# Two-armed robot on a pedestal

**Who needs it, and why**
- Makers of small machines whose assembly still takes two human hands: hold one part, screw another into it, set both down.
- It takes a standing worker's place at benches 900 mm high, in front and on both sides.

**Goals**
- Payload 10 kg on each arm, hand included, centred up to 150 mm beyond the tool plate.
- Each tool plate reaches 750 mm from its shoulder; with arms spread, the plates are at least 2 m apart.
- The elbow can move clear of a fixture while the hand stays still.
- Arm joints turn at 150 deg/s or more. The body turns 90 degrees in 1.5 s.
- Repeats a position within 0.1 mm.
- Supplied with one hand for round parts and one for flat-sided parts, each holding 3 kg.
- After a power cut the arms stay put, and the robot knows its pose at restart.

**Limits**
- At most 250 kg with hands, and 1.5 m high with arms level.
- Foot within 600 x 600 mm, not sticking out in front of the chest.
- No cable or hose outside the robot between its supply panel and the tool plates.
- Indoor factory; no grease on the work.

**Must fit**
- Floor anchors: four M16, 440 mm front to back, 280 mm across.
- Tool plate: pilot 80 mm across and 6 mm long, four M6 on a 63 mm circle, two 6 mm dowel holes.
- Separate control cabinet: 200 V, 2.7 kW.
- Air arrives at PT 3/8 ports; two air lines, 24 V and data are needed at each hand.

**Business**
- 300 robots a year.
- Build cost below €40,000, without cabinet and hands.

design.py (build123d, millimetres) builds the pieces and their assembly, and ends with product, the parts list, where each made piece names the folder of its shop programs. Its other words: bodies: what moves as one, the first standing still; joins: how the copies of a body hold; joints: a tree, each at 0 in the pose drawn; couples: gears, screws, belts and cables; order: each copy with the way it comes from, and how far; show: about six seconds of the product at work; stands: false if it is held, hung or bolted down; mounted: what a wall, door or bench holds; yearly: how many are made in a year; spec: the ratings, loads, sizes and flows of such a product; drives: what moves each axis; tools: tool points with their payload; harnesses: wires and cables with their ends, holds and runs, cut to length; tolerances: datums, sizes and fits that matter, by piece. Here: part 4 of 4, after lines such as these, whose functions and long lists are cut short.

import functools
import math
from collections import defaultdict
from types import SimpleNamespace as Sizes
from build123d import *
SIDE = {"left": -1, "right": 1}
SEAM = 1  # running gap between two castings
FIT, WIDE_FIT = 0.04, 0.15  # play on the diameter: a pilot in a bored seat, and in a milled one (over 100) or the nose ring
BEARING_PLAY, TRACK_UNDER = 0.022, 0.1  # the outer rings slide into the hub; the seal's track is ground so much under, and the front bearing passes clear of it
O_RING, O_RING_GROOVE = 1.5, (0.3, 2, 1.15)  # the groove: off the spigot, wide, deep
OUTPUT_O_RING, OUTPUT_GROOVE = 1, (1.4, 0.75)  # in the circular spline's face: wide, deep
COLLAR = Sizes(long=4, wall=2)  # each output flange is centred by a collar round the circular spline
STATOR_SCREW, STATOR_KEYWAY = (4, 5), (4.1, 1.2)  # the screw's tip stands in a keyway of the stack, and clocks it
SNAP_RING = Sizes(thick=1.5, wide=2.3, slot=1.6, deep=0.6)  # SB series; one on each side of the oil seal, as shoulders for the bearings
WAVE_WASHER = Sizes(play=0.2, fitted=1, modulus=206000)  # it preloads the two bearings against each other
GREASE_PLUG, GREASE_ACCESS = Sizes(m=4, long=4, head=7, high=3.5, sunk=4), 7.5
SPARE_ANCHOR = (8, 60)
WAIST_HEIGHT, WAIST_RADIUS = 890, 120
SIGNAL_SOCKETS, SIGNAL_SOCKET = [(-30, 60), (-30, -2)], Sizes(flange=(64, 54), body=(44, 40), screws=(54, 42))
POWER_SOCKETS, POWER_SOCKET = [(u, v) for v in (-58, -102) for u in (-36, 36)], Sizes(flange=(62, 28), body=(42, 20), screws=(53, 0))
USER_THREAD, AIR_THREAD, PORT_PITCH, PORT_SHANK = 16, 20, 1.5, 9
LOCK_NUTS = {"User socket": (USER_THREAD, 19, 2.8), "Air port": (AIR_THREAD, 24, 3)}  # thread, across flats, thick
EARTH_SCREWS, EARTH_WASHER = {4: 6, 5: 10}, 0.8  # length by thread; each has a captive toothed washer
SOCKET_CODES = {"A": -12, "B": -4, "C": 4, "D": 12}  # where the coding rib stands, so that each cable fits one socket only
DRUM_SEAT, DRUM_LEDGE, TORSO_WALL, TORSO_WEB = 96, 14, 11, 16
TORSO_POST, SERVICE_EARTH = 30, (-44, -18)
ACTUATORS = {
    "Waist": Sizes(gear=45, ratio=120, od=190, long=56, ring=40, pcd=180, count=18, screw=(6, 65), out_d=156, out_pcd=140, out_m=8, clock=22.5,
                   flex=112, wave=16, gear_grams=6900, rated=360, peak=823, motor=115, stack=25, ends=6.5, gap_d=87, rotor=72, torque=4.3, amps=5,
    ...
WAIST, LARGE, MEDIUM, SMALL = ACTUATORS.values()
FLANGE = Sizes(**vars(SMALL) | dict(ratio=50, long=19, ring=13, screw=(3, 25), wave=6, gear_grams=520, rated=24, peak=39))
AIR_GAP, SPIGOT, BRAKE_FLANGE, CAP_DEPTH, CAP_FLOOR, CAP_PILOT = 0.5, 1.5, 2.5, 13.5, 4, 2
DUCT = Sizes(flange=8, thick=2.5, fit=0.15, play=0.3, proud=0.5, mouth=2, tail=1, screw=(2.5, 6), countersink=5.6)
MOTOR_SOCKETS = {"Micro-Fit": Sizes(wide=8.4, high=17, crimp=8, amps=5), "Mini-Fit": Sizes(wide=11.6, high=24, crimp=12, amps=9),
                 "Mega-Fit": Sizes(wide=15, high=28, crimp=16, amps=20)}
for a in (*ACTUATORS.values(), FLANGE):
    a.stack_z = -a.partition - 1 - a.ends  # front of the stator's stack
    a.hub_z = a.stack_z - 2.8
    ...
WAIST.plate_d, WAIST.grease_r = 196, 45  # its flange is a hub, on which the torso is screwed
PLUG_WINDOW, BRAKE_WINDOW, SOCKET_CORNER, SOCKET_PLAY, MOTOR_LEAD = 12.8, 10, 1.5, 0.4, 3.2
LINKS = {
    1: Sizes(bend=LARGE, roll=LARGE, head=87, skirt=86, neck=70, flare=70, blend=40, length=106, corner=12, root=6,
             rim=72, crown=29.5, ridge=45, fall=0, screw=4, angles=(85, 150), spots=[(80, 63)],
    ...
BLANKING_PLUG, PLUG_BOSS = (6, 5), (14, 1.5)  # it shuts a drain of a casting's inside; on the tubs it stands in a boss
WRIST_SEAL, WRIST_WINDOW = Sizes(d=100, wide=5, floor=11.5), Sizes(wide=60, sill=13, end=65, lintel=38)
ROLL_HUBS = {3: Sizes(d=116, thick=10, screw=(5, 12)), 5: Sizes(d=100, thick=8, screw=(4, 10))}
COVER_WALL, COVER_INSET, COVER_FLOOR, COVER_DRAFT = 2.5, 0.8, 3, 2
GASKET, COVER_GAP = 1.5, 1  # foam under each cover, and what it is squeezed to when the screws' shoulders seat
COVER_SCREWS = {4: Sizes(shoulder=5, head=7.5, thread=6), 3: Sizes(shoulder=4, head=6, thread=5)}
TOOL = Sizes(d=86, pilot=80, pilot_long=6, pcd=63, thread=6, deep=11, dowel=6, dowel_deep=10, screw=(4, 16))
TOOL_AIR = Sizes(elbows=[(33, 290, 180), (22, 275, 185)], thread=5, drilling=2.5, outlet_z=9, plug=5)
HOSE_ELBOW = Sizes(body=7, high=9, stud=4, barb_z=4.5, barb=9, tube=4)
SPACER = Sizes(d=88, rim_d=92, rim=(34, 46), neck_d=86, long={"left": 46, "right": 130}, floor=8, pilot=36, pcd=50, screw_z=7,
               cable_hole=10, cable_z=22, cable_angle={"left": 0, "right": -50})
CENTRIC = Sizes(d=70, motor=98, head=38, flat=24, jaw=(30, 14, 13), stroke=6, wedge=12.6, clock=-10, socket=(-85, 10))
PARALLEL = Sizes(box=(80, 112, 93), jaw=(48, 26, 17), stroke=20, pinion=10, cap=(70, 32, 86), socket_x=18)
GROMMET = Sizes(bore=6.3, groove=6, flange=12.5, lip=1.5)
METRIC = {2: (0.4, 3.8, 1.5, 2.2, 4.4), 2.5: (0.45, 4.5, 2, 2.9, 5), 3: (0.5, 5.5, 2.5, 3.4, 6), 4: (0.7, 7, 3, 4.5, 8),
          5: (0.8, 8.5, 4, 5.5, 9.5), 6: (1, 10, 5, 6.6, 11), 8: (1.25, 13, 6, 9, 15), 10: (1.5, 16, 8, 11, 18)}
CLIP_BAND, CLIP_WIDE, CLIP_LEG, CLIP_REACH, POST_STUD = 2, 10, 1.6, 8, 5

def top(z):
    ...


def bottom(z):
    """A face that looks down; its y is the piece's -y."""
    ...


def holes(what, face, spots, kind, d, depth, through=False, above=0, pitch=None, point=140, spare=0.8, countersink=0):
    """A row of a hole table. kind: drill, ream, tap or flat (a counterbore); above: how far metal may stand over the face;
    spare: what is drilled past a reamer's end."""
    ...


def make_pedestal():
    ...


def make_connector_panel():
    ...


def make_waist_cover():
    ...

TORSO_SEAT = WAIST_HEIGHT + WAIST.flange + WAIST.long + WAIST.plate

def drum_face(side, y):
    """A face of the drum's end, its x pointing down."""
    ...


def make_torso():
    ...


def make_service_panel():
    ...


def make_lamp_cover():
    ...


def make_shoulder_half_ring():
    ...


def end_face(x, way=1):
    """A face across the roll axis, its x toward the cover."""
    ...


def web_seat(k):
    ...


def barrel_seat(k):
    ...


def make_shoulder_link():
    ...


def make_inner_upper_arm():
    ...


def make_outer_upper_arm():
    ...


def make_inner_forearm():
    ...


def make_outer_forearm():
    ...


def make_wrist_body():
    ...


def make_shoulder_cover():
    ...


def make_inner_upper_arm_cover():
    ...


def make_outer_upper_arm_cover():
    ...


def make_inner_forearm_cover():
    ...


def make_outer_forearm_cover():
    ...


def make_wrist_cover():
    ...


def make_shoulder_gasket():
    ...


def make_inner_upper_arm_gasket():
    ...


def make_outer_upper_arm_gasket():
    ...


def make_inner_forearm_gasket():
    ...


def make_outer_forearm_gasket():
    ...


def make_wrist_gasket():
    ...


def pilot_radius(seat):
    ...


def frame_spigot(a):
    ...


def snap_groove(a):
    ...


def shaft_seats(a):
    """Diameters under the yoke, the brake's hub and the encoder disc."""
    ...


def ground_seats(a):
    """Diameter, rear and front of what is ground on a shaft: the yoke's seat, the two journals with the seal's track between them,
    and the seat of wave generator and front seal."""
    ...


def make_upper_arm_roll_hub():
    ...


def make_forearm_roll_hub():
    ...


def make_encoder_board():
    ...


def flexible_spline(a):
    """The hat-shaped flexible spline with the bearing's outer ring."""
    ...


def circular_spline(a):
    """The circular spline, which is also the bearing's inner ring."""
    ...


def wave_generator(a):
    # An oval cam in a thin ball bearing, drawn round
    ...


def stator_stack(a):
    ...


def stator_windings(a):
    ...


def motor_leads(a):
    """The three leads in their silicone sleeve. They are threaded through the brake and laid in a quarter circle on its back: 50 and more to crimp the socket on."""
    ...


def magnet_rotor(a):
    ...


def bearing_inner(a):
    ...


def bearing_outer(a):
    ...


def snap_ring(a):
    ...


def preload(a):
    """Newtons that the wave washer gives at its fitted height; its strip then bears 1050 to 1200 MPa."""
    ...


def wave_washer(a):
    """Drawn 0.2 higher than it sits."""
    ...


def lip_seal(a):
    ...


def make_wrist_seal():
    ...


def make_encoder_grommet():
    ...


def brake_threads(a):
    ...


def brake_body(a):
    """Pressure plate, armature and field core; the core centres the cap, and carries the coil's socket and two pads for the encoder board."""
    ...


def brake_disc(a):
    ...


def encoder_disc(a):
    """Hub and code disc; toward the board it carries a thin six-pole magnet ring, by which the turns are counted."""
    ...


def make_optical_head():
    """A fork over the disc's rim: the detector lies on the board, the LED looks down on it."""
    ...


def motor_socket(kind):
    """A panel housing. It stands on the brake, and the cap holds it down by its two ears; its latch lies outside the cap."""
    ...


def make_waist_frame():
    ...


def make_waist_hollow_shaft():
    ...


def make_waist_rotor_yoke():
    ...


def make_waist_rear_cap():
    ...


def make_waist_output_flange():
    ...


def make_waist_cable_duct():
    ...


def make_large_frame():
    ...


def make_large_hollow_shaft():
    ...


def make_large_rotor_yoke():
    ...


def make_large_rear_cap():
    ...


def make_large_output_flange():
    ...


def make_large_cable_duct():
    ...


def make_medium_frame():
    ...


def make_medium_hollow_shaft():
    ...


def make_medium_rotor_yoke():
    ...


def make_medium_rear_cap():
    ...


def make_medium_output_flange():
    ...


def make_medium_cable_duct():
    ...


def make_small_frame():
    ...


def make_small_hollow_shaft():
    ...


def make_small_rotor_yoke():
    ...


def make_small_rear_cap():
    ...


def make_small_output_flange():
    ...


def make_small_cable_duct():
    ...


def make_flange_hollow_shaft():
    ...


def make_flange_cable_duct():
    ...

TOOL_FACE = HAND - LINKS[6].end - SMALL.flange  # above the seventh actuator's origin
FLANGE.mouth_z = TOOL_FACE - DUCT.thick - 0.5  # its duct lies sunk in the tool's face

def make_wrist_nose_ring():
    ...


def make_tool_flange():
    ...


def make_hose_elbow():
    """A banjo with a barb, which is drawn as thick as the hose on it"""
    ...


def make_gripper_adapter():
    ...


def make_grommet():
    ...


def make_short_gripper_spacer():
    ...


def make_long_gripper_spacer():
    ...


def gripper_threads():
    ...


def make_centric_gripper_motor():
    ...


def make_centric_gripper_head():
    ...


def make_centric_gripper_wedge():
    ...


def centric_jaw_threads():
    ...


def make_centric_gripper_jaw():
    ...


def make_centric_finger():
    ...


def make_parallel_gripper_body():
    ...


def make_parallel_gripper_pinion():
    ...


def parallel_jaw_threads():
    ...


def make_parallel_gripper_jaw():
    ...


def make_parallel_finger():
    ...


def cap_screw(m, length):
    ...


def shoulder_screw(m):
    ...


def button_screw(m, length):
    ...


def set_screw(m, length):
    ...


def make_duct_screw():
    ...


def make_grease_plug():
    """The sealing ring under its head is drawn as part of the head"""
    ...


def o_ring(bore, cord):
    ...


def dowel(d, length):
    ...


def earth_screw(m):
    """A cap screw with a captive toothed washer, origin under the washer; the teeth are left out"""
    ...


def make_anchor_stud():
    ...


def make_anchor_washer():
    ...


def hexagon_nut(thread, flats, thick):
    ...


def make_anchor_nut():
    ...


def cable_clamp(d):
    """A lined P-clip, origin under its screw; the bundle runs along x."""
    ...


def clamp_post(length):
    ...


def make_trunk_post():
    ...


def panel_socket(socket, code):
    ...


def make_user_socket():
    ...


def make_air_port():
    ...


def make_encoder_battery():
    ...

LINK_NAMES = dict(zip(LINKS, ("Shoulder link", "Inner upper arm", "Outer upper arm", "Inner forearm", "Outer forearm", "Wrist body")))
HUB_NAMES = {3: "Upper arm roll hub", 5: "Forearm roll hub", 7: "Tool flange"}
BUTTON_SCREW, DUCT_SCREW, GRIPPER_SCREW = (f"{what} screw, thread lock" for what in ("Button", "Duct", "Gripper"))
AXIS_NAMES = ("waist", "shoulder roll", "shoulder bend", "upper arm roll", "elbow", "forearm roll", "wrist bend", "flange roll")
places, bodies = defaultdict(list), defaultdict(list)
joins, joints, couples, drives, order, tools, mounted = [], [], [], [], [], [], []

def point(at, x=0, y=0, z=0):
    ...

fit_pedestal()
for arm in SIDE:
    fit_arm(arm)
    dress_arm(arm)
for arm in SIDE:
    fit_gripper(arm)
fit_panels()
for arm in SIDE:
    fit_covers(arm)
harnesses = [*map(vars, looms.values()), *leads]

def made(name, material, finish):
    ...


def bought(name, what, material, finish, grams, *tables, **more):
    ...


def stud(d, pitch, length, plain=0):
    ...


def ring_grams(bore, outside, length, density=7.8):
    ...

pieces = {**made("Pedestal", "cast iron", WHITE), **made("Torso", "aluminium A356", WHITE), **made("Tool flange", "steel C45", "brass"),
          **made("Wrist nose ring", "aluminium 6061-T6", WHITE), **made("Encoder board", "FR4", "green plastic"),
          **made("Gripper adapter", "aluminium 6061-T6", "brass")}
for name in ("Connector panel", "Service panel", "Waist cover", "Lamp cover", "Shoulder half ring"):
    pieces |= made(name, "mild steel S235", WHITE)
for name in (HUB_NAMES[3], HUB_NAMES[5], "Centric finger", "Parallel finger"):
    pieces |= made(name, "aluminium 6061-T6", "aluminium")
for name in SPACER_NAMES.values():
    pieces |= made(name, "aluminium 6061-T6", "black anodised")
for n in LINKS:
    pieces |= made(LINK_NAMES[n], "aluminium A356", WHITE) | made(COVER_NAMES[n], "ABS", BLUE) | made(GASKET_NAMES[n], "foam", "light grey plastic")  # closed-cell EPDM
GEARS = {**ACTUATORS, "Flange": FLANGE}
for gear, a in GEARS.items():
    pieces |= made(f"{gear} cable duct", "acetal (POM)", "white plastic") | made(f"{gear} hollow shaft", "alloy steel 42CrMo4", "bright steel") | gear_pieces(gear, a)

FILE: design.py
for size, a in ACTUATORS.items():
    for name in ("frame", "rear cap", "output flange"):
        pieces |= made(f"{size} {name}", "aluminium 6061-T6", "aluminium")
    pieces |= made(f"{size} rotor yoke", "steel C45", "bright steel")
    thick, wide, waves, free = a.washer
    motor = f"frameless servo motor {a.motor} x {a.stack}, bore {a.rotor}, {a.torque} N m, 200 V {a.amps} A"
    brake = f"spring-applied brake {a.holding} N m, 24 V, hollow, bore {shaft_seats(a)[1]} with two flats"
    bearing = f"thin section ball bearing {a.shaft} x {a.bearing[0]} x {a.bearing[1]}, clearance C3"
    pieces |= {
        f"{size} O-ring": {"bought": f"ORING {a.o_ring}x{O_RING}"},
        f"{size} output O-ring": {"bought": f"ORING {a.spline_ring}x{OUTPUT_O_RING}"},
        **bought(f"{size} snap ring", f"bore circlip without lugs SB {a.bearing[0]} x {SNAP_RING.thick}", "spring steel", "blackened steel",
                 ring_grams(snap_groove(a) - 2 * SNAP_RING.wide, snap_groove(a), SNAP_RING.thick), flexible=True),
        **bought(f"{size} wave washer", f"bearing preload wave washer for a {a.bearing[0]} bore, strip {wide} x {thick}, {waves} waves, {free} high when free, "
                 f"{preload(a)} N at {WAVE_WASHER.fitted}", "spring steel", "blackened steel", ring_grams(a.bearing[0] - 2 * wide, a.bearing[0], thick), flexible=True),
        **bought(f"{size} stator", motor, "laminated silicon steel", "steel", ring_grams(a.gap_d, a.motor, a.stack, 5)),
        **bought(f"{size} windings", motor, "copper, potted", "copper", ring_grams(a.gap_d, a.motor, 2 * a.ends, 6)),
        **bought(f"{size} motor leads", motor, "silicone rubber sleeve on stranded wires", "black rubber", a.amps, flexible=True),
        **bought(f"{size} magnet rotor", motor, "steel ring with neodymium magnets", "nickel", ring_grams(a.rotor, a.gap_d, a.stack, 7)),
        **bought(f"{size} brake", brake, "steel, copper coil", "zinc steel", ring_grams(a.shaft + 7, a.motor, a.brake, 6.5), brake_threads(a)),
        **bought(f"{size} brake disc", brake, "steel hub with friction lining", "black", ring_grams(a.shaft, a.motor - 18, 2, 5)),
        **bought(f"{size} encoder disc", f"absolute encoder code disc {2 * a.disc} on its hub, with a six-pole magnet ring", "stainless steel", "bright steel",
                 ring_grams(a.shaft, 2 * a.disc, 1.5)),
        **bought(f"{size} bearing inner ring", bearing, "bearing steel", "bright steel", ring_grams(a.shaft, *a.bearing, 2.3)),
        **bought(f"{size} bearing outer ring", bearing, "bearing steel", "bright steel", ring_grams(a.shaft, *a.bearing, 3.2)),
        **bought(f"{size} oil seal", f"rotary shaft seal {a.shaft} x {a.bearing[0]} x {a.seal}, NBR on a steel case", "rubber NBR", "black rubber",
                 ring_grams(a.shaft, a.bearing[0], a.seal, 1.5))}
for m, s in COVER_SCREWS.items():
    grip = COVER_FLOOR + COVER_GAP
    pieces |= bought(f"Cover screw M{m}", f"socket head stepped screw M{m}, shoulder {s.shoulder} across and {grip} long, with nylon patch", "zinc steel", "zinc steel",
                     m ** 3 / 30, threads=stud(m, METRIC[m][0], s.thread, grip))
for kind, (d, flats, thick) in LOCK_NUTS.items():
    pieces |= bought(f"{kind} nut", f"thin panel nut M{d}x{PORT_PITCH}, hexagon {flats}, {thick} thick, brass", "brass", "nickel",
                     ring_grams(d, 1.05 * flats, thick, 8.5), holes("thread", top(thick), [(0, 0)], "tap", d, thick, pitch=PORT_PITCH))
for name in [name for name in places if name.startswith("Screw M")]:
    pieces[name] = {"bought": name.split(",")[0].replace("Screw", "ISO4762"), "finish": "zinc steel"}
for name in [name for name in places if name.startswith("Pin ")]:
    pieces[name] = {"bought": name.replace("Pin", "ISO2338")}
for m, length in EARTH_SCREWS.items():
    pieces |= bought(f"Earth screw M{m}", f"socket head earthing screw M{m}x{length} with captive toothed lock washer", "zinc steel", "zinc steel", m ** 3 / 35,
                     threads=stud(m, METRIC[m][0], length - EARTH_WASHER))
for kind, s in MOTOR_SOCKETS.items():
    pieces |= bought(f"Motor socket {kind}", f"{kind} 2x2 crimp housing with panel ears, 600 V {s.amps} A", "PA6", "white plastic", s.wide ** 2 * s.high / 1000)
for code in SOCKET_CODES:
    pieces |= bought(f"Power socket {code}", f"oblong panel connector, 27 pins, 250 V 13 A, coding {code}", "zinc", "grey paint", 70)
for code in list(SOCKET_CODES)[:len(SIGNAL_SOCKETS)]:
    pieces |= bought(f"Encoder socket {code}", f"square panel connector, 48 pins, 50 V 3 A, coding {code}", "zinc", "grey paint", 130)
for name in [name for name in places if name.startswith(("Cable clamp", "Clamp post"))]:
    size = int(name.split()[-1])
    if name.startswith("Cable"):
        pieces |= bought(name, f"P-clip {size} mm, rubber-lined steel, M4", "zinc steel", "zinc steel", 2 + size / 2)
    else:
        pieces |= bought(name, f"male-female hexagon standoff M4 x {size} + {POST_STUD}, steel", "zinc steel", "zinc steel", size / 3,
                         holes("clamp screw", top(size), [(0, 0)], "tap", 4, 6), threads=stud(4, METRIC[4][0], POST_STUD))
CENTRIC_UNIT = "electric three-finger centric gripper, 24 V 2 A servo motor with encoder and brake, lead screw and wedge, 500 N, stroke 6"
PARALLEL_UNIT = "electric parallel gripper, 24 V 2 A servo motor with encoder and brake, gearbox, rack and pinion, 500 N, stroke 20"
pieces |= {
    **bought("Optical head", "absolute optical encoder head, LED and detector array, 5 V", "plastic", "black plastic", 1),
    **bought("Trunk post", f"female-female hexagon standoff M4 x {TORSO_POST}, steel", "zinc steel", "zinc steel", TORSO_POST / 3,
             holes("screws", top(TORSO_POST), [(0, 0)], "tap", 4, TORSO_POST)),
    **bought("User socket", "circular panel connector for tool power and signals, 12 pins, 125 V 2 A", "brass", "nickel", 20,
             threads=stud(USER_THREAD, PORT_PITCH, PORT_SHANK)),
    **bought("Air port", "bulkhead air fitting PT 3/8 to 4 mm hose, with plug", "brass", "nickel", 50, threads=stud(AIR_THREAD, PORT_PITCH, PORT_SHANK)),
    **bought("Grommet", f"rubber grommet for a {SPACER.cable_hole} mm hole, {SPACER.cable_hole} x {GROMMET.bore}, {GROMMET.groove} mm panel", "rubber NBR",
             "black rubber", 0.7, flexible=True),
    **bought("Encoder grommet", f"rubber membrane grommet for a {PLUG_WINDOW} mm hole, {CAP_FLOOR} mm panel", "rubber NBR", "black rubber", 0.5, flexible=True),
    **bought("Wrist seal", f"rotary shaft seal {SMALL.od} x {WRIST_SEAL.d} x {WRIST_SEAL.wide}, NBR on a steel case, without spring", "rubber NBR", "black rubber",
             ring_grams(SMALL.od, WRIST_SEAL.d, WRIST_SEAL.wide, 1.5)),
    **bought("Grease plug", f"socket head screw plug M{GREASE_PLUG.m}x{GREASE_PLUG.long} with a captive NBR sealing ring under its head", "zinc steel", "zinc steel", 1.2,
             threads=stud(GREASE_PLUG.m, METRIC[GREASE_PLUG.m][0], GREASE_PLUG.long)),
    **bought("Hose elbow", "miniature barbed banjo elbow M5 for 4 x 2.5 tube, with gaskets, 10 bar", "brass", "nickel", 3,
             threads=stud(TOOL_AIR.thread, METRIC[TOOL_AIR.thread][0], HOSE_ELBOW.stud)),
    **bought("Encoder battery", "primary lithium backup battery 3.6 V 2.6 Ah, not rechargeable, in its holder, with fuse", "plastic", "black plastic", 35),
    **bought("Centric gripper motor", CENTRIC_UNIT, "aluminium", "#a3a8ad paint", 650, gripper_threads()),
    **bought("Centric gripper head", CENTRIC_UNIT, "aluminium", "#7a6c5c paint", 300),
    **bought("Centric gripper jaw", CENTRIC_UNIT, "hardened steel", "bright steel", 50, centric_jaw_threads()),
    **bought("Centric gripper wedge", CENTRIC_UNIT, "hardened steel", "bright steel", 20),
    **bought("Parallel gripper pinion", PARALLEL_UNIT, "hardened steel", "bright steel", 9),
    **bought("Parallel gripper body", PARALLEL_UNIT, "aluminium", "#665a4c paint", 1200, gripper_threads()),
    **bought("Parallel gripper jaw", PARALLEL_UNIT, "hardened steel", "blackened steel", 100, parallel_jaw_threads()),
    BUTTON_SCREW: {"bought": "ISO7380 M4x10", "finish": "zinc steel"}, "Floor screw": {"bought": "ISO4762 M8x60", "finish": "zinc steel"},
    "Stator screw": {"bought": "ISO4026 M4x5"}, "Air outlet plug": {"bought": "ISO4026 M5x5"}, "Dowel": {"bought": "ISO2338 6x16"},
    DUCT_SCREW: {"bought": "ISO10642 M2.5x6", "finish": "zinc steel"}, GRIPPER_SCREW: {"bought": "ISO7380 M5x16", "finish": "zinc steel"},
    "Blanking plug": {"bought": "ISO4026 M6x5", "finish": "blackened steel"},
    "Anchor stud": {"bought": "ROD M16x45"}, "Anchor washer": {"bought": "ISO7089 M16"}, "Anchor nut": {"bought": "ISO4032 M16"}}


def round_seat(d, z, size, position=0.04):
    return {"at": [0, d / 2, z], "size": size, "position": position, "ra": 0.8}


def flat_seat(radius, z, place=0.05):
    return {"at": [0, radius, z], "place": place}


def cast_seat(face, d):
    """A seat under a face of a casting: bored, or over 100 milled."""
    return {"at": point(face.location, 0, d / 2, -2), "size": "H7" if d <= 100 else "JS9", "position": 0.1}


def drawing(datums, *features):
    return {"general": "ISO 2768-mK", "datums": [datum["at"] if isinstance(datum, dict) else datum for datum in datums], "features": list(features)}


def output_drawing(a, pilot, pilot_z, face):
    collar = round_seat(a.out_d + FIT, a.long - COLLAR.long / 2, "JS7")
    return drawing([[0, a.out_d / 2 - 1, a.long], collar], collar, round_seat(2 * pilot, pilot_z, "js7"), round_seat(a.bearing[0], a.long + a.seal / 2, "H8", 0.05),
                   round_seat(a.duct + DUCT.fit, a.long + a.seal + 2, "H9", 0.05), flat_seat(a.out_d / 2 - 1, face))


tolerances = {"Tool flange": output_drawing(FLANGE, pilot_radius(TOOL.pilot), TOOL_FACE - 3, TOOL_FACE)}
for n, hub in ROLL_HUBS.items():
    a = LINKS[n].roll
    tolerances[HUB_NAMES[n]] = output_drawing(a, pilot_radius(hub.d), a.long + hub.thick / 2, a.long + hub.thick)
for size, a in ACTUATORS.items():
    hub, bore = round_seat(a.bearing[0] + BEARING_PLAY, a.shoulder_z - 2, "JS7"), round_seat(shaft_seats(a)[0], a.bearing_z - 3, "JS6")
    tolerances[f"{size} frame"] = drawing(
        [[a.pcd / 2, 0, 0], hub], hub, round_seat(a.motor, a.brake_z, "H7", 0.05), round_seat(2 * frame_spigot(a), SPIGOT / 2, "js7"),
        round_seat(2 * pilot_radius(a.body), -a.flange - 3, "js7", 0.05), flat_seat(a.pcd / 2, -a.flange), flat_seat((a.motor + a.body) / 4, a.frame_z),
        *(flat_seat((snap_groove(a) - SNAP_RING.deep) / 2, z) for z in (a.seal_z, a.ring_z)), flat_seat(frame_spigot(a) + 1, -O_RING_GROOVE[-1]))
    tolerances[f"{size} rotor yoke"] = drawing([[0, a.shaft / 2 + 0.7, a.bearing_z], bore], bore, round_seat(a.rotor - FIT, a.stack_z - a.stack / 2, "js7"))
    pilot = round_seat(a.motor, a.core_z + CAP_PILOT / 2, "H8")
    tolerances[f"{size} rear cap"] = drawing([[0, (a.motor + a.body) / 4, a.core_z + CAP_PILOT], pilot], pilot, flat_seat(a.duct / 2 + 3, a.rear_z + CAP_FLOOR, 0.1))
    tolerances[f"{size} output flange"] = output_drawing(a, pilot_radius(a.pilot), a.long + a.plate + 1, a.long + a.plate)
for gear, a in GEARS.items():
    ground = [round_seat(d, (z0 + z1) / 2, "js5", 0.02) for d, z0, z1 in ground_seats(a)]
    tolerances[f"{gear} hollow shaft"] = drawing(
        [[0, a.shaft / 2 + 0.6, a.shoulder_z], ground[3]], *ground, round_seat(shaft_seats(a)[1] - FIT, a.brake_z - 4, "js7"),
        round_seat(shaft_seats(a)[2] - FIT, a.core_z - 3, "js7"), flat_seat(a.shaft / 2 + 1, a.wave_z))
CAST_SEATS = {"Pedestal": [(top(WAIST_HEIGHT), WAIST.body)],
              "Torso": [(bottom(TORSO_SEAT), WAIST.pilot), *((drum_face(side, DRUM_SEAT), LARGE.body) for side in SIDE.values())]}
for n, k in LINKS.items():
    CAST_SEATS[LINK_NAMES[n]] = ([(end_face(k.seat + 4), ROLL_HUBS[n].d) if k.nose else (end_face(k.seat), k.roll.pilot), (bottom(0), k.bend.body)][::-1] if n % 2 else
                                 [(bottom(web_seat(k)), k.bend.pilot), (barrel_seat(k), k.roll.body)])
CAST_SEATS[LINK_NAMES[6]].append((bottom(SEAM), WRIST_SEAL.d))
for name, seats in CAST_SEATS.items():
    (face, d), features = seats[0], [cast_seat(*seat) for seat in seats]
    tolerances[name] = drawing([point(face.location, 0, d / 2 + 1.5), features[0]], *features)


def copies(name, shape):
    return [at * shape for at in places[name]]


if __name__ == "__main__":
    assembly = Compound(children=[
        *copies("Pedestal", make_pedestal()),  # Pedestal
        *copies("Anchor stud", make_anchor_stud()),  # Anchor stud
        *copies("Anchor washer", make_anchor_washer()),  # Anchor washer
        *copies("Anchor nut", make_anchor_nut()),  # Anchor nut
        *copies("Floor screw", cap_screw(*SPARE_ANCHOR)),  # Floor screw
        *copies("Waist frame", make_waist_frame()),  # Waist frame
        *copies("Waist bearing outer ring", bearing_outer(WAIST)),  # Waist bearing outer ring
        *copies("Waist bearing inner ring", bearing_inner(WAIST)),  # Waist bearing inner ring
        *copies("Waist oil seal", lip_seal(WAIST)),  # Waist oil seal
        *copies("Waist snap ring", snap_ring(WAIST)),  # Waist snap ring
        *copies("Waist wave washer", wave_washer(WAIST)),  # Waist wave washer
        *copies("Waist hollow shaft", make_waist_hollow_shaft()),  # Waist hollow shaft
        *copies("Waist stator", stator_stack(WAIST)),  # Waist stator
        *copies("Waist windings", stator_windings(WAIST)),  # Waist windings
        *copies("Waist motor leads", motor_leads(WAIST)),  # Waist motor leads
        *copies("Stator screw", set_screw(*STATOR_SCREW)),  # Stator screw
        *copies("Waist rotor yoke", make_waist_rotor_yoke()),  # Waist rotor yoke
        *copies("Waist magnet rotor", magnet_rotor(WAIST)),  # Waist magnet rotor
        *copies("Waist brake", brake_body(WAIST)),  # Waist brake
        *copies("Waist brake disc", brake_disc(WAIST)),  # Waist brake disc
        *copies("Waist encoder disc", encoder_disc(WAIST)),  # Waist encoder disc
        *copies("Encoder board", make_encoder_board()),  # Encoder board
        *copies("Optical head", make_optical_head()),  # Optical head
        *copies("Motor socket Mega-Fit", motor_socket("Mega-Fit")),  # Motor socket Mega-Fit
        *copies("Motor socket Mini-Fit", motor_socket("Mini-Fit")),  # Motor socket Mini-Fit
        *copies("Motor socket Micro-Fit", motor_socket("Micro-Fit")),  # Motor socket Micro-Fit
        *copies("Waist rear cap", make_waist_rear_cap()),  # Waist rear cap
        *copies("Clamp post 8", clamp_post(8)),  # Clamp post 8
        *copies("Cable clamp 6", cable_clamp(6)),  # Cable clamp 6
        *copies("Waist O-ring", o_ring(WAIST.o_ring, O_RING)),  # Waist O-ring
        *copies("Waist circular spline", circular_spline(WAIST)),  # Waist circular spline
        *copies("Waist wave generator", wave_generator(WAIST)),  # Waist wave generator
        *copies("Waist flexible spline", flexible_spline(WAIST)),  # Waist flexible spline
        *copies("Waist output flange", make_waist_output_flange()),  # Waist output flange
        *copies("Waist cable duct", make_waist_cable_duct()),  # Waist cable duct
        *copies("Waist output O-ring", o_ring(WAIST.spline_ring, OUTPUT_O_RING)),  # Waist output O-ring
        *copies("Torso", make_torso()),  # Torso
        *copies("Large frame", make_large_frame()),  # Large frame
        *copies("Large bearing outer ring", bearing_outer(LARGE)),  # Large bearing outer ring
        *copies("Large bearing inner ring", bearing_inner(LARGE)),  # Large bearing inner ring
        *copies("Large oil seal", lip_seal(LARGE)),  # Large oil seal
        *copies("Large snap ring", snap_ring(LARGE)),  # Large snap ring
        *copies("Large wave washer", wave_washer(LARGE)),  # Large wave washer
        *copies("Large hollow shaft", make_large_hollow_shaft()),  # Large hollow shaft
        *copies("Large stator", stator_stack(LARGE)),  # Large stator
        *copies("Large windings", stator_windings(LARGE)),  # Large windings
        *copies("Large motor leads", motor_leads(LARGE)),  # Large motor leads
        *copies("Large rotor yoke", make_large_rotor_yoke()),  # Large rotor yoke
        *copies("Large magnet rotor", magnet_rotor(LARGE)),  # Large magnet rotor
        *copies("Large brake", brake_body(LARGE)),  # Large brake
        *copies("Large brake disc", brake_disc(LARGE)),  # Large brake disc
        *copies("Large encoder disc", encoder_disc(LARGE)),  # Large encoder disc
        *copies("Large rear cap", make_large_rear_cap()),  # Large rear cap
        *copies("Clamp post 20", clamp_post(20)),  # Clamp post 20
        *copies("Cable clamp 9", cable_clamp(9)),  # Cable clamp 9
        *copies("Cable clamp 12", cable_clamp(12)),  # Cable clamp 12
        *copies("Cable clamp 8", cable_clamp(8)),  # Cable clamp 8
        *copies("Large O-ring", o_ring(LARGE.o_ring, O_RING)),  # Large O-ring
        *copies("Large circular spline", circular_spline(LARGE)),  # Large circular spline
        *copies("Large wave generator", wave_generator(LARGE)),  # Large wave generator
        *copies("Large flexible spline", flexible_spline(LARGE)),  # Large flexible spline
        *copies("Large output flange", make_large_output_flange()),  # Large output flange
        *copies("Large cable duct", make_large_cable_duct()),  # Large cable duct
        *copies("Large output O-ring", o_ring(LARGE.spline_ring, OUTPUT_O_RING)),  # Large output O-ring
        *copies("Shoulder link", make_shoulder_link()),  # Shoulder link
        *copies("Inner upper arm", make_inner_upper_arm()),  # Inner upper arm
        *copies("Clamp post 15", clamp_post(15)),  # Clamp post 15
        *copies("Blanking plug", set_screw(*BLANKING_PLUG)),  # Blanking plug
        *copies("Medium frame", make_medium_frame()),  # Medium frame
        *copies("Medium bearing outer ring", bearing_outer(MEDIUM)),  # Medium bearing outer ring
        *copies("Medium bearing inner ring", bearing_inner(MEDIUM)),  # Medium bearing inner ring
        *copies("Medium oil seal", lip_seal(MEDIUM)),  # Medium oil seal
        *copies("Medium snap ring", snap_ring(MEDIUM)),  # Medium snap ring
        *copies("Medium wave washer", wave_washer(MEDIUM)),  # Medium wave washer
        *copies("Medium hollow shaft", make_medium_hollow_shaft()),  # Medium hollow shaft
        *copies("Medium stator", stator_stack(MEDIUM)),  # Medium stator
        *copies("Medium windings", stator_windings(MEDIUM)),  # Medium windings
        *copies("Medium motor leads", motor_leads(MEDIUM)),  # Medium motor leads
        *copies("Medium rotor yoke", make_medium_rotor_yoke()),  # Medium rotor yoke
        *copies("Medium magnet rotor", magnet_rotor(MEDIUM)),  # Medium magnet rotor
        *copies("Medium brake", brake_body(MEDIUM)),  # Medium brake
        *copies("Medium brake disc", brake_disc(MEDIUM)),  # Medium brake disc
        *copies("Medium encoder disc", encoder_disc(MEDIUM)),  # Medium encoder disc
        *copies("Medium rear cap", make_medium_rear_cap()),  # Medium rear cap
        *copies("Medium O-ring", o_ring(MEDIUM.o_ring, O_RING)),  # Medium O-ring
        *copies("Medium circular spline", circular_spline(MEDIUM)),  # Medium circular spline
        *copies("Medium wave generator", wave_generator(MEDIUM)),  # Medium wave generator
        *copies("Medium flexible spline", flexible_spline(MEDIUM)),  # Medium flexible spline
        *copies("Upper arm roll hub", make_upper_arm_roll_hub()),  # Upper arm roll hub
        *copies("Medium cable duct", make_medium_cable_duct()),  # Medium cable duct
        *copies("Medium output O-ring", o_ring(MEDIUM.spline_ring, OUTPUT_O_RING)),  # Medium output O-ring
        *copies("Outer upper arm", make_outer_upper_arm()),  # Outer upper arm
        *copies("Cable clamp 13", cable_clamp(13)),  # Cable clamp 13
        *copies("Medium output flange", make_medium_output_flange()),  # Medium output flange
        *copies("Inner forearm", make_inner_forearm()),  # Inner forearm
        *copies("Small frame", make_small_frame()),  # Small frame
        *copies("Small bearing outer ring", bearing_outer(SMALL)),  # Small bearing outer ring
        *copies("Small bearing inner ring", bearing_inner(SMALL)),  # Small bearing inner ring
        *copies("Small oil seal", lip_seal(SMALL)),  # Small oil seal
        *copies("Small snap ring", snap_ring(SMALL)),  # Small snap ring
        *copies("Small wave washer", wave_washer(SMALL)),  # Small wave washer
        *copies("Small hollow shaft", make_small_hollow_shaft()),  # Small hollow shaft
        *copies("Small stator", stator_stack(SMALL)),  # Small stator
        *copies("Small windings", stator_windings(SMALL)),  # Small windings
        *copies("Small motor leads", motor_leads(SMALL)),  # Small motor leads
        *copies("Small rotor yoke", make_small_rotor_yoke()),  # Small rotor yoke
        *copies("Small magnet rotor", magnet_rotor(SMALL)),  # Small magnet rotor
        *copies("Small brake", brake_body(SMALL)),  # Small brake
        *copies("Small brake disc", brake_disc(SMALL)),  # Small brake disc
        *copies("Small encoder disc", encoder_disc(SMALL)),  # Small encoder disc
        *copies("Small rear cap", make_small_rear_cap()),  # Small rear cap
        *copies("Small O-ring", o_ring(SMALL.o_ring, O_RING)),  # Small O-ring
        *copies("Small circular spline", circular_spline(SMALL)),  # Small circular spline
        *copies("Small wave generator", wave_generator(SMALL)),  # Small wave generator
        *copies("Small flexible spline", flexible_spline(SMALL)),  # Small flexible spline
        *copies("Forearm roll hub", make_forearm_roll_hub()),  # Forearm roll hub
        *copies("Small cable duct", make_small_cable_duct()),  # Small cable duct
        *copies("Small output O-ring", o_ring(SMALL.spline_ring, OUTPUT_O_RING)),  # Small output O-ring
        *copies("Outer forearm", make_outer_forearm()),  # Outer forearm
        *copies("Cable clamp 11", cable_clamp(11)),  # Cable clamp 11
        *copies("Small output flange", make_small_output_flange()),  # Small output flange
        *copies("Wrist body", make_wrist_body()),  # Wrist body
        *copies("Cable clamp 10", cable_clamp(10)),  # Cable clamp 10
        *copies("Flange circular spline", circular_spline(FLANGE)),  # Flange circular spline
        *copies("Flange wave generator", wave_generator(FLANGE)),  # Flange wave generator
        *copies("Flange flexible spline", flexible_spline(FLANGE)),  # Flange flexible spline
        *copies("Flange hollow shaft", make_flange_hollow_shaft()),  # Flange hollow shaft
        *copies("Flange cable duct", make_flange_cable_duct()),  # Flange cable duct
        *copies("Wrist seal", make_wrist_seal()),  # Wrist seal
        *copies("Encoder grommet", make_encoder_grommet()),  # Encoder grommet
        *copies("Wrist nose ring", make_wrist_nose_ring()),  # Wrist nose ring
        *copies("Tool flange", make_tool_flange()),  # Tool flange
        *copies("Dowel", dowel(TOOL.dowel, 16)),  # Dowel
        *copies("Gripper adapter", make_gripper_adapter()),  # Gripper adapter
        *copies("Hose elbow", make_hose_elbow()),  # Hose elbow
        *copies("Air outlet plug", set_screw(TOOL_AIR.thread, TOOL_AIR.plug)),  # Air outlet plug
        *copies("Centric gripper motor", make_centric_gripper_motor()),  # Centric gripper motor
        *copies("Centric gripper head", make_centric_gripper_head()),  # Centric gripper head
        *copies("Centric gripper jaw", make_centric_gripper_jaw()),  # Centric gripper jaw
        *copies("Centric gripper wedge", make_centric_gripper_wedge()),  # Centric gripper wedge
        *copies("Short gripper spacer", make_short_gripper_spacer()),  # Short gripper spacer
        *copies("Grommet", make_grommet()),  # Grommet
        *copies("Centric finger", make_centric_finger()),  # Centric finger
        *copies("Parallel gripper body", make_parallel_gripper_body()),  # Parallel gripper body
        *copies("Parallel gripper jaw", make_parallel_gripper_jaw()),  # Parallel gripper jaw
        *copies("Parallel gripper pinion", make_parallel_gripper_pinion()),  # Parallel gripper pinion
        *copies("Long gripper spacer", make_long_gripper_spacer()),  # Long gripper spacer
        *copies("Parallel finger", make_parallel_finger()),  # Parallel finger
        *copies("Connector panel", make_connector_panel()),  # Connector panel
        *copies("Power socket A", panel_socket(POWER_SOCKET, "A")),  # Power socket A
        *copies("Power socket B", panel_socket(POWER_SOCKET, "B")),  # Power socket B
        *copies("Power socket C", panel_socket(POWER_SOCKET, "C")),  # Power socket C
        *copies("Power socket D", panel_socket(POWER_SOCKET, "D")),  # Power socket D
        *copies("Encoder socket A", panel_socket(SIGNAL_SOCKET, "A")),  # Encoder socket A
        *copies("Encoder socket B", panel_socket(SIGNAL_SOCKET, "B")),  # Encoder socket B
        *copies("User socket", make_user_socket()),  # User socket
        *copies("User socket nut", hexagon_nut(*LOCK_NUTS["User socket"])),  # User socket nut
        *copies("Air port", make_air_port()),  # Air port
        *copies("Air port nut", hexagon_nut(*LOCK_NUTS["Air port"])),  # Air port nut
        *copies("Cable clamp 21", cable_clamp(21)),  # Cable clamp 21
        *copies("Trunk post", make_trunk_post()),  # Trunk post
        *copies("Service panel", make_service_panel()),  # Service panel
        *copies("Button screw, thread lock", button_screw(4, 10)),  # Button screw, thread lock
        *copies("Gripper screw, thread lock", button_screw(5, 16)),  # Gripper screw, thread lock
        *copies("Waist cover", make_waist_cover()),  # Waist cover
        *copies("Encoder battery", make_encoder_battery()),  # Encoder battery
        *copies("Lamp cover", make_lamp_cover()),  # Lamp cover
        *copies("Shoulder half ring", make_shoulder_half_ring()),  # Shoulder half ring
        *copies("Shoulder gasket", make_shoulder_gasket()),  # Shoulder gasket
        *copies("Shoulder cover", make_shoulder_cover()),  # Shoulder cover
        *copies("Cover screw M4", shoulder_screw(4)),  # Cover screw M4
        *copies("Inner upper arm gasket", make_inner_upper_arm_gasket()),  # Inner upper arm gasket
        *copies("Inner upper arm cover", make_inner_upper_arm_cover()),  # Inner upper arm cover
        *copies("Outer upper arm gasket", make_outer_upper_arm_gasket()),  # Outer upper arm gasket
        *copies("Outer upper arm cover", make_outer_upper_arm_cover()),  # Outer upper arm cover
        *copies("Inner forearm gasket", make_inner_forearm_gasket()),  # Inner forearm gasket
        *copies("Inner forearm cover", make_inner_forearm_cover()),  # Inner forearm cover
        *copies("Outer forearm gasket", make_outer_forearm_gasket()),  # Outer forearm gasket
        *copies("Outer forearm cover", make_outer_forearm_cover()),  # Outer forearm cover
        *copies("Cover screw M3", shoulder_screw(3)),  # Cover screw M3
        *copies("Wrist gasket", make_wrist_gasket()),  # Wrist gasket
        *copies("Wrist cover", make_wrist_cover()),  # Wrist cover
        *copies("Screw M2x5, thread lock", cap_screw(2, 5)),  # Screw M2x5, thread lock
        *copies("Screw M2.5x25, thread lock", cap_screw(2.5, 25)),  # Screw M2.5x25, thread lock
        *copies("Screw M4x6, thread lock", cap_screw(4, 6)),  # Screw M4x6, thread lock
        *copies("Screw M2.5x8, thread lock", cap_screw(2.5, 8)),  # Screw M2.5x8, thread lock
        *copies("Screw M6x65, thread lock", cap_screw(6, 65)),  # Screw M6x65, thread lock
        *copies("Screw M8x25, thread lock", cap_screw(8, 25)),  # Screw M8x25, thread lock
        *copies("Screw M10x35, thread lock", cap_screw(10, 35)),  # Screw M10x35, thread lock
        *copies("Screw M5x50, thread lock", cap_screw(5, 50)),  # Screw M5x50, thread lock
        *copies("Screw M6x30, thread lock", cap_screw(6, 30)),  # Screw M6x30, thread lock
        *copies("Screw M6x25, thread lock", cap_screw(6, 25)),  # Screw M6x25, thread lock
        *copies("Screw M4x40, thread lock", cap_screw(4, 40)),  # Screw M4x40, thread lock
        *copies("Screw M5x12, thread lock", cap_screw(5, 12)),  # Screw M5x12, thread lock
        *copies("Screw M5x16, thread lock", cap_screw(5, 16)),  # Screw M5x16, thread lock
        *copies("Screw M5x20, thread lock", cap_screw(5, 20)),  # Screw M5x20, thread lock
        *copies("Screw M3x25, thread lock", cap_screw(3, 25)),  # Screw M3x25, thread lock
        *copies("Screw M4x10, thread lock", cap_screw(4, 10)),  # Screw M4x10, thread lock
        *copies("Screw M4x16, thread lock", cap_screw(4, 16)),  # Screw M4x16, thread lock
        *copies("Screw M4x20, thread lock", cap_screw(4, 20)),  # Screw M4x20, thread lock
        *copies("Screw M3x16, thread lock", cap_screw(3, 16)),  # Screw M3x16, thread lock
        *copies("Screw M6x20, thread lock", cap_screw(6, 20)),  # Screw M6x20, thread lock
        *copies("Earth screw M4", earth_screw(4)),  # Earth screw M4

        *copies("Earth screw M5", earth_screw(5)),  # Earth screw M5
        *copies("Grease plug", make_grease_plug()),  # Grease plug
        *copies("Duct screw, thread lock", make_duct_screw()),  # Duct screw, thread lock
        *copies("Screw M3x35, thread lock", cap_screw(3, 35)),  # Screw M3x35, thread lock
        *copies("Screw M4x8, thread lock", cap_screw(4, 8)),  # Screw M4x8, thread lock
        *copies("Pin 3x12", dowel(3, 12)),  # Pin 3x12
        *copies("Pin 4x14", dowel(4, 14)),  # Pin 4x14
        *copies("Pin 5x18", dowel(5, 18)),  # Pin 5x18
        *copies("Pin 6x24", dowel(6, 24)),  # Pin 6x24
        *copies("Pin 6x32", dowel(6, 32)),  # Pin 6x32
        *copies("Screw M3x8, thread lock", cap_screw(3, 8)),  # Screw M3x8, thread lock
    ])


ARM_MOVES = {"left": {"home": (0,) * 6, "pick": (21, 28, -7, -86, -63, -87), "join": (51, 32, -49, -76, -133, -79), "place": (27, 18, -11, -110, -41, -69)},
             "right": {"home": (0,) * 6, "pick": (16, 44, -26, -82, -76, 76), "join": (-20, 34, 14, -52, -8, 92), "place": (8, 28, -8, -112, -110, 64)}}


def step(move, waist, flanges, shut, seconds):
    axes = {f"{arm} {name}": value for arm in SIDE for name, value in zip(AXIS_NAMES[1:], (*ARM_MOVES[arm][move], flanges))}
    return {"move": {"waist": waist, **axes, "left jaw 1": -CENTRIC.stroke * shut[0], "right jaw 1": -PARALLEL.stroke * shut[1]}, "seconds": seconds}


product = {
    "name": "Dual-arm industrial robot, 15 axes, on a pedestal",
    "yearly": 300,
    "pieces": pieces, "bodies": dict(bodies), "joins": joins, "joints": joints, "couples": couples, "drives": drives, "tools": tools,
    "harnesses": harnesses, "tolerances": tolerances, "order": order, "stands": False, "mounted": mounted,
    "spec": {"grams": 226000, "volts": 200, "watts": 2700},  # 220 kg, and two grippers with their adapters
    "show": [step("pick", 45, -90, (0, 0), 1.3), step("pick", 45, -90, (1, 1), 0.4), step("join", 0, -90, (1, 1), 1.1), step("join", 0, 100, (1, 1), 0.9),
             step("join", 0, 100, (1, 0), 0.3), step("place", -50, 0, (1, 0), 1.1), step("place", -50, 0, (0, 0), 0.4), step("home", 0, 0, (0, 0), 1.3)],
}
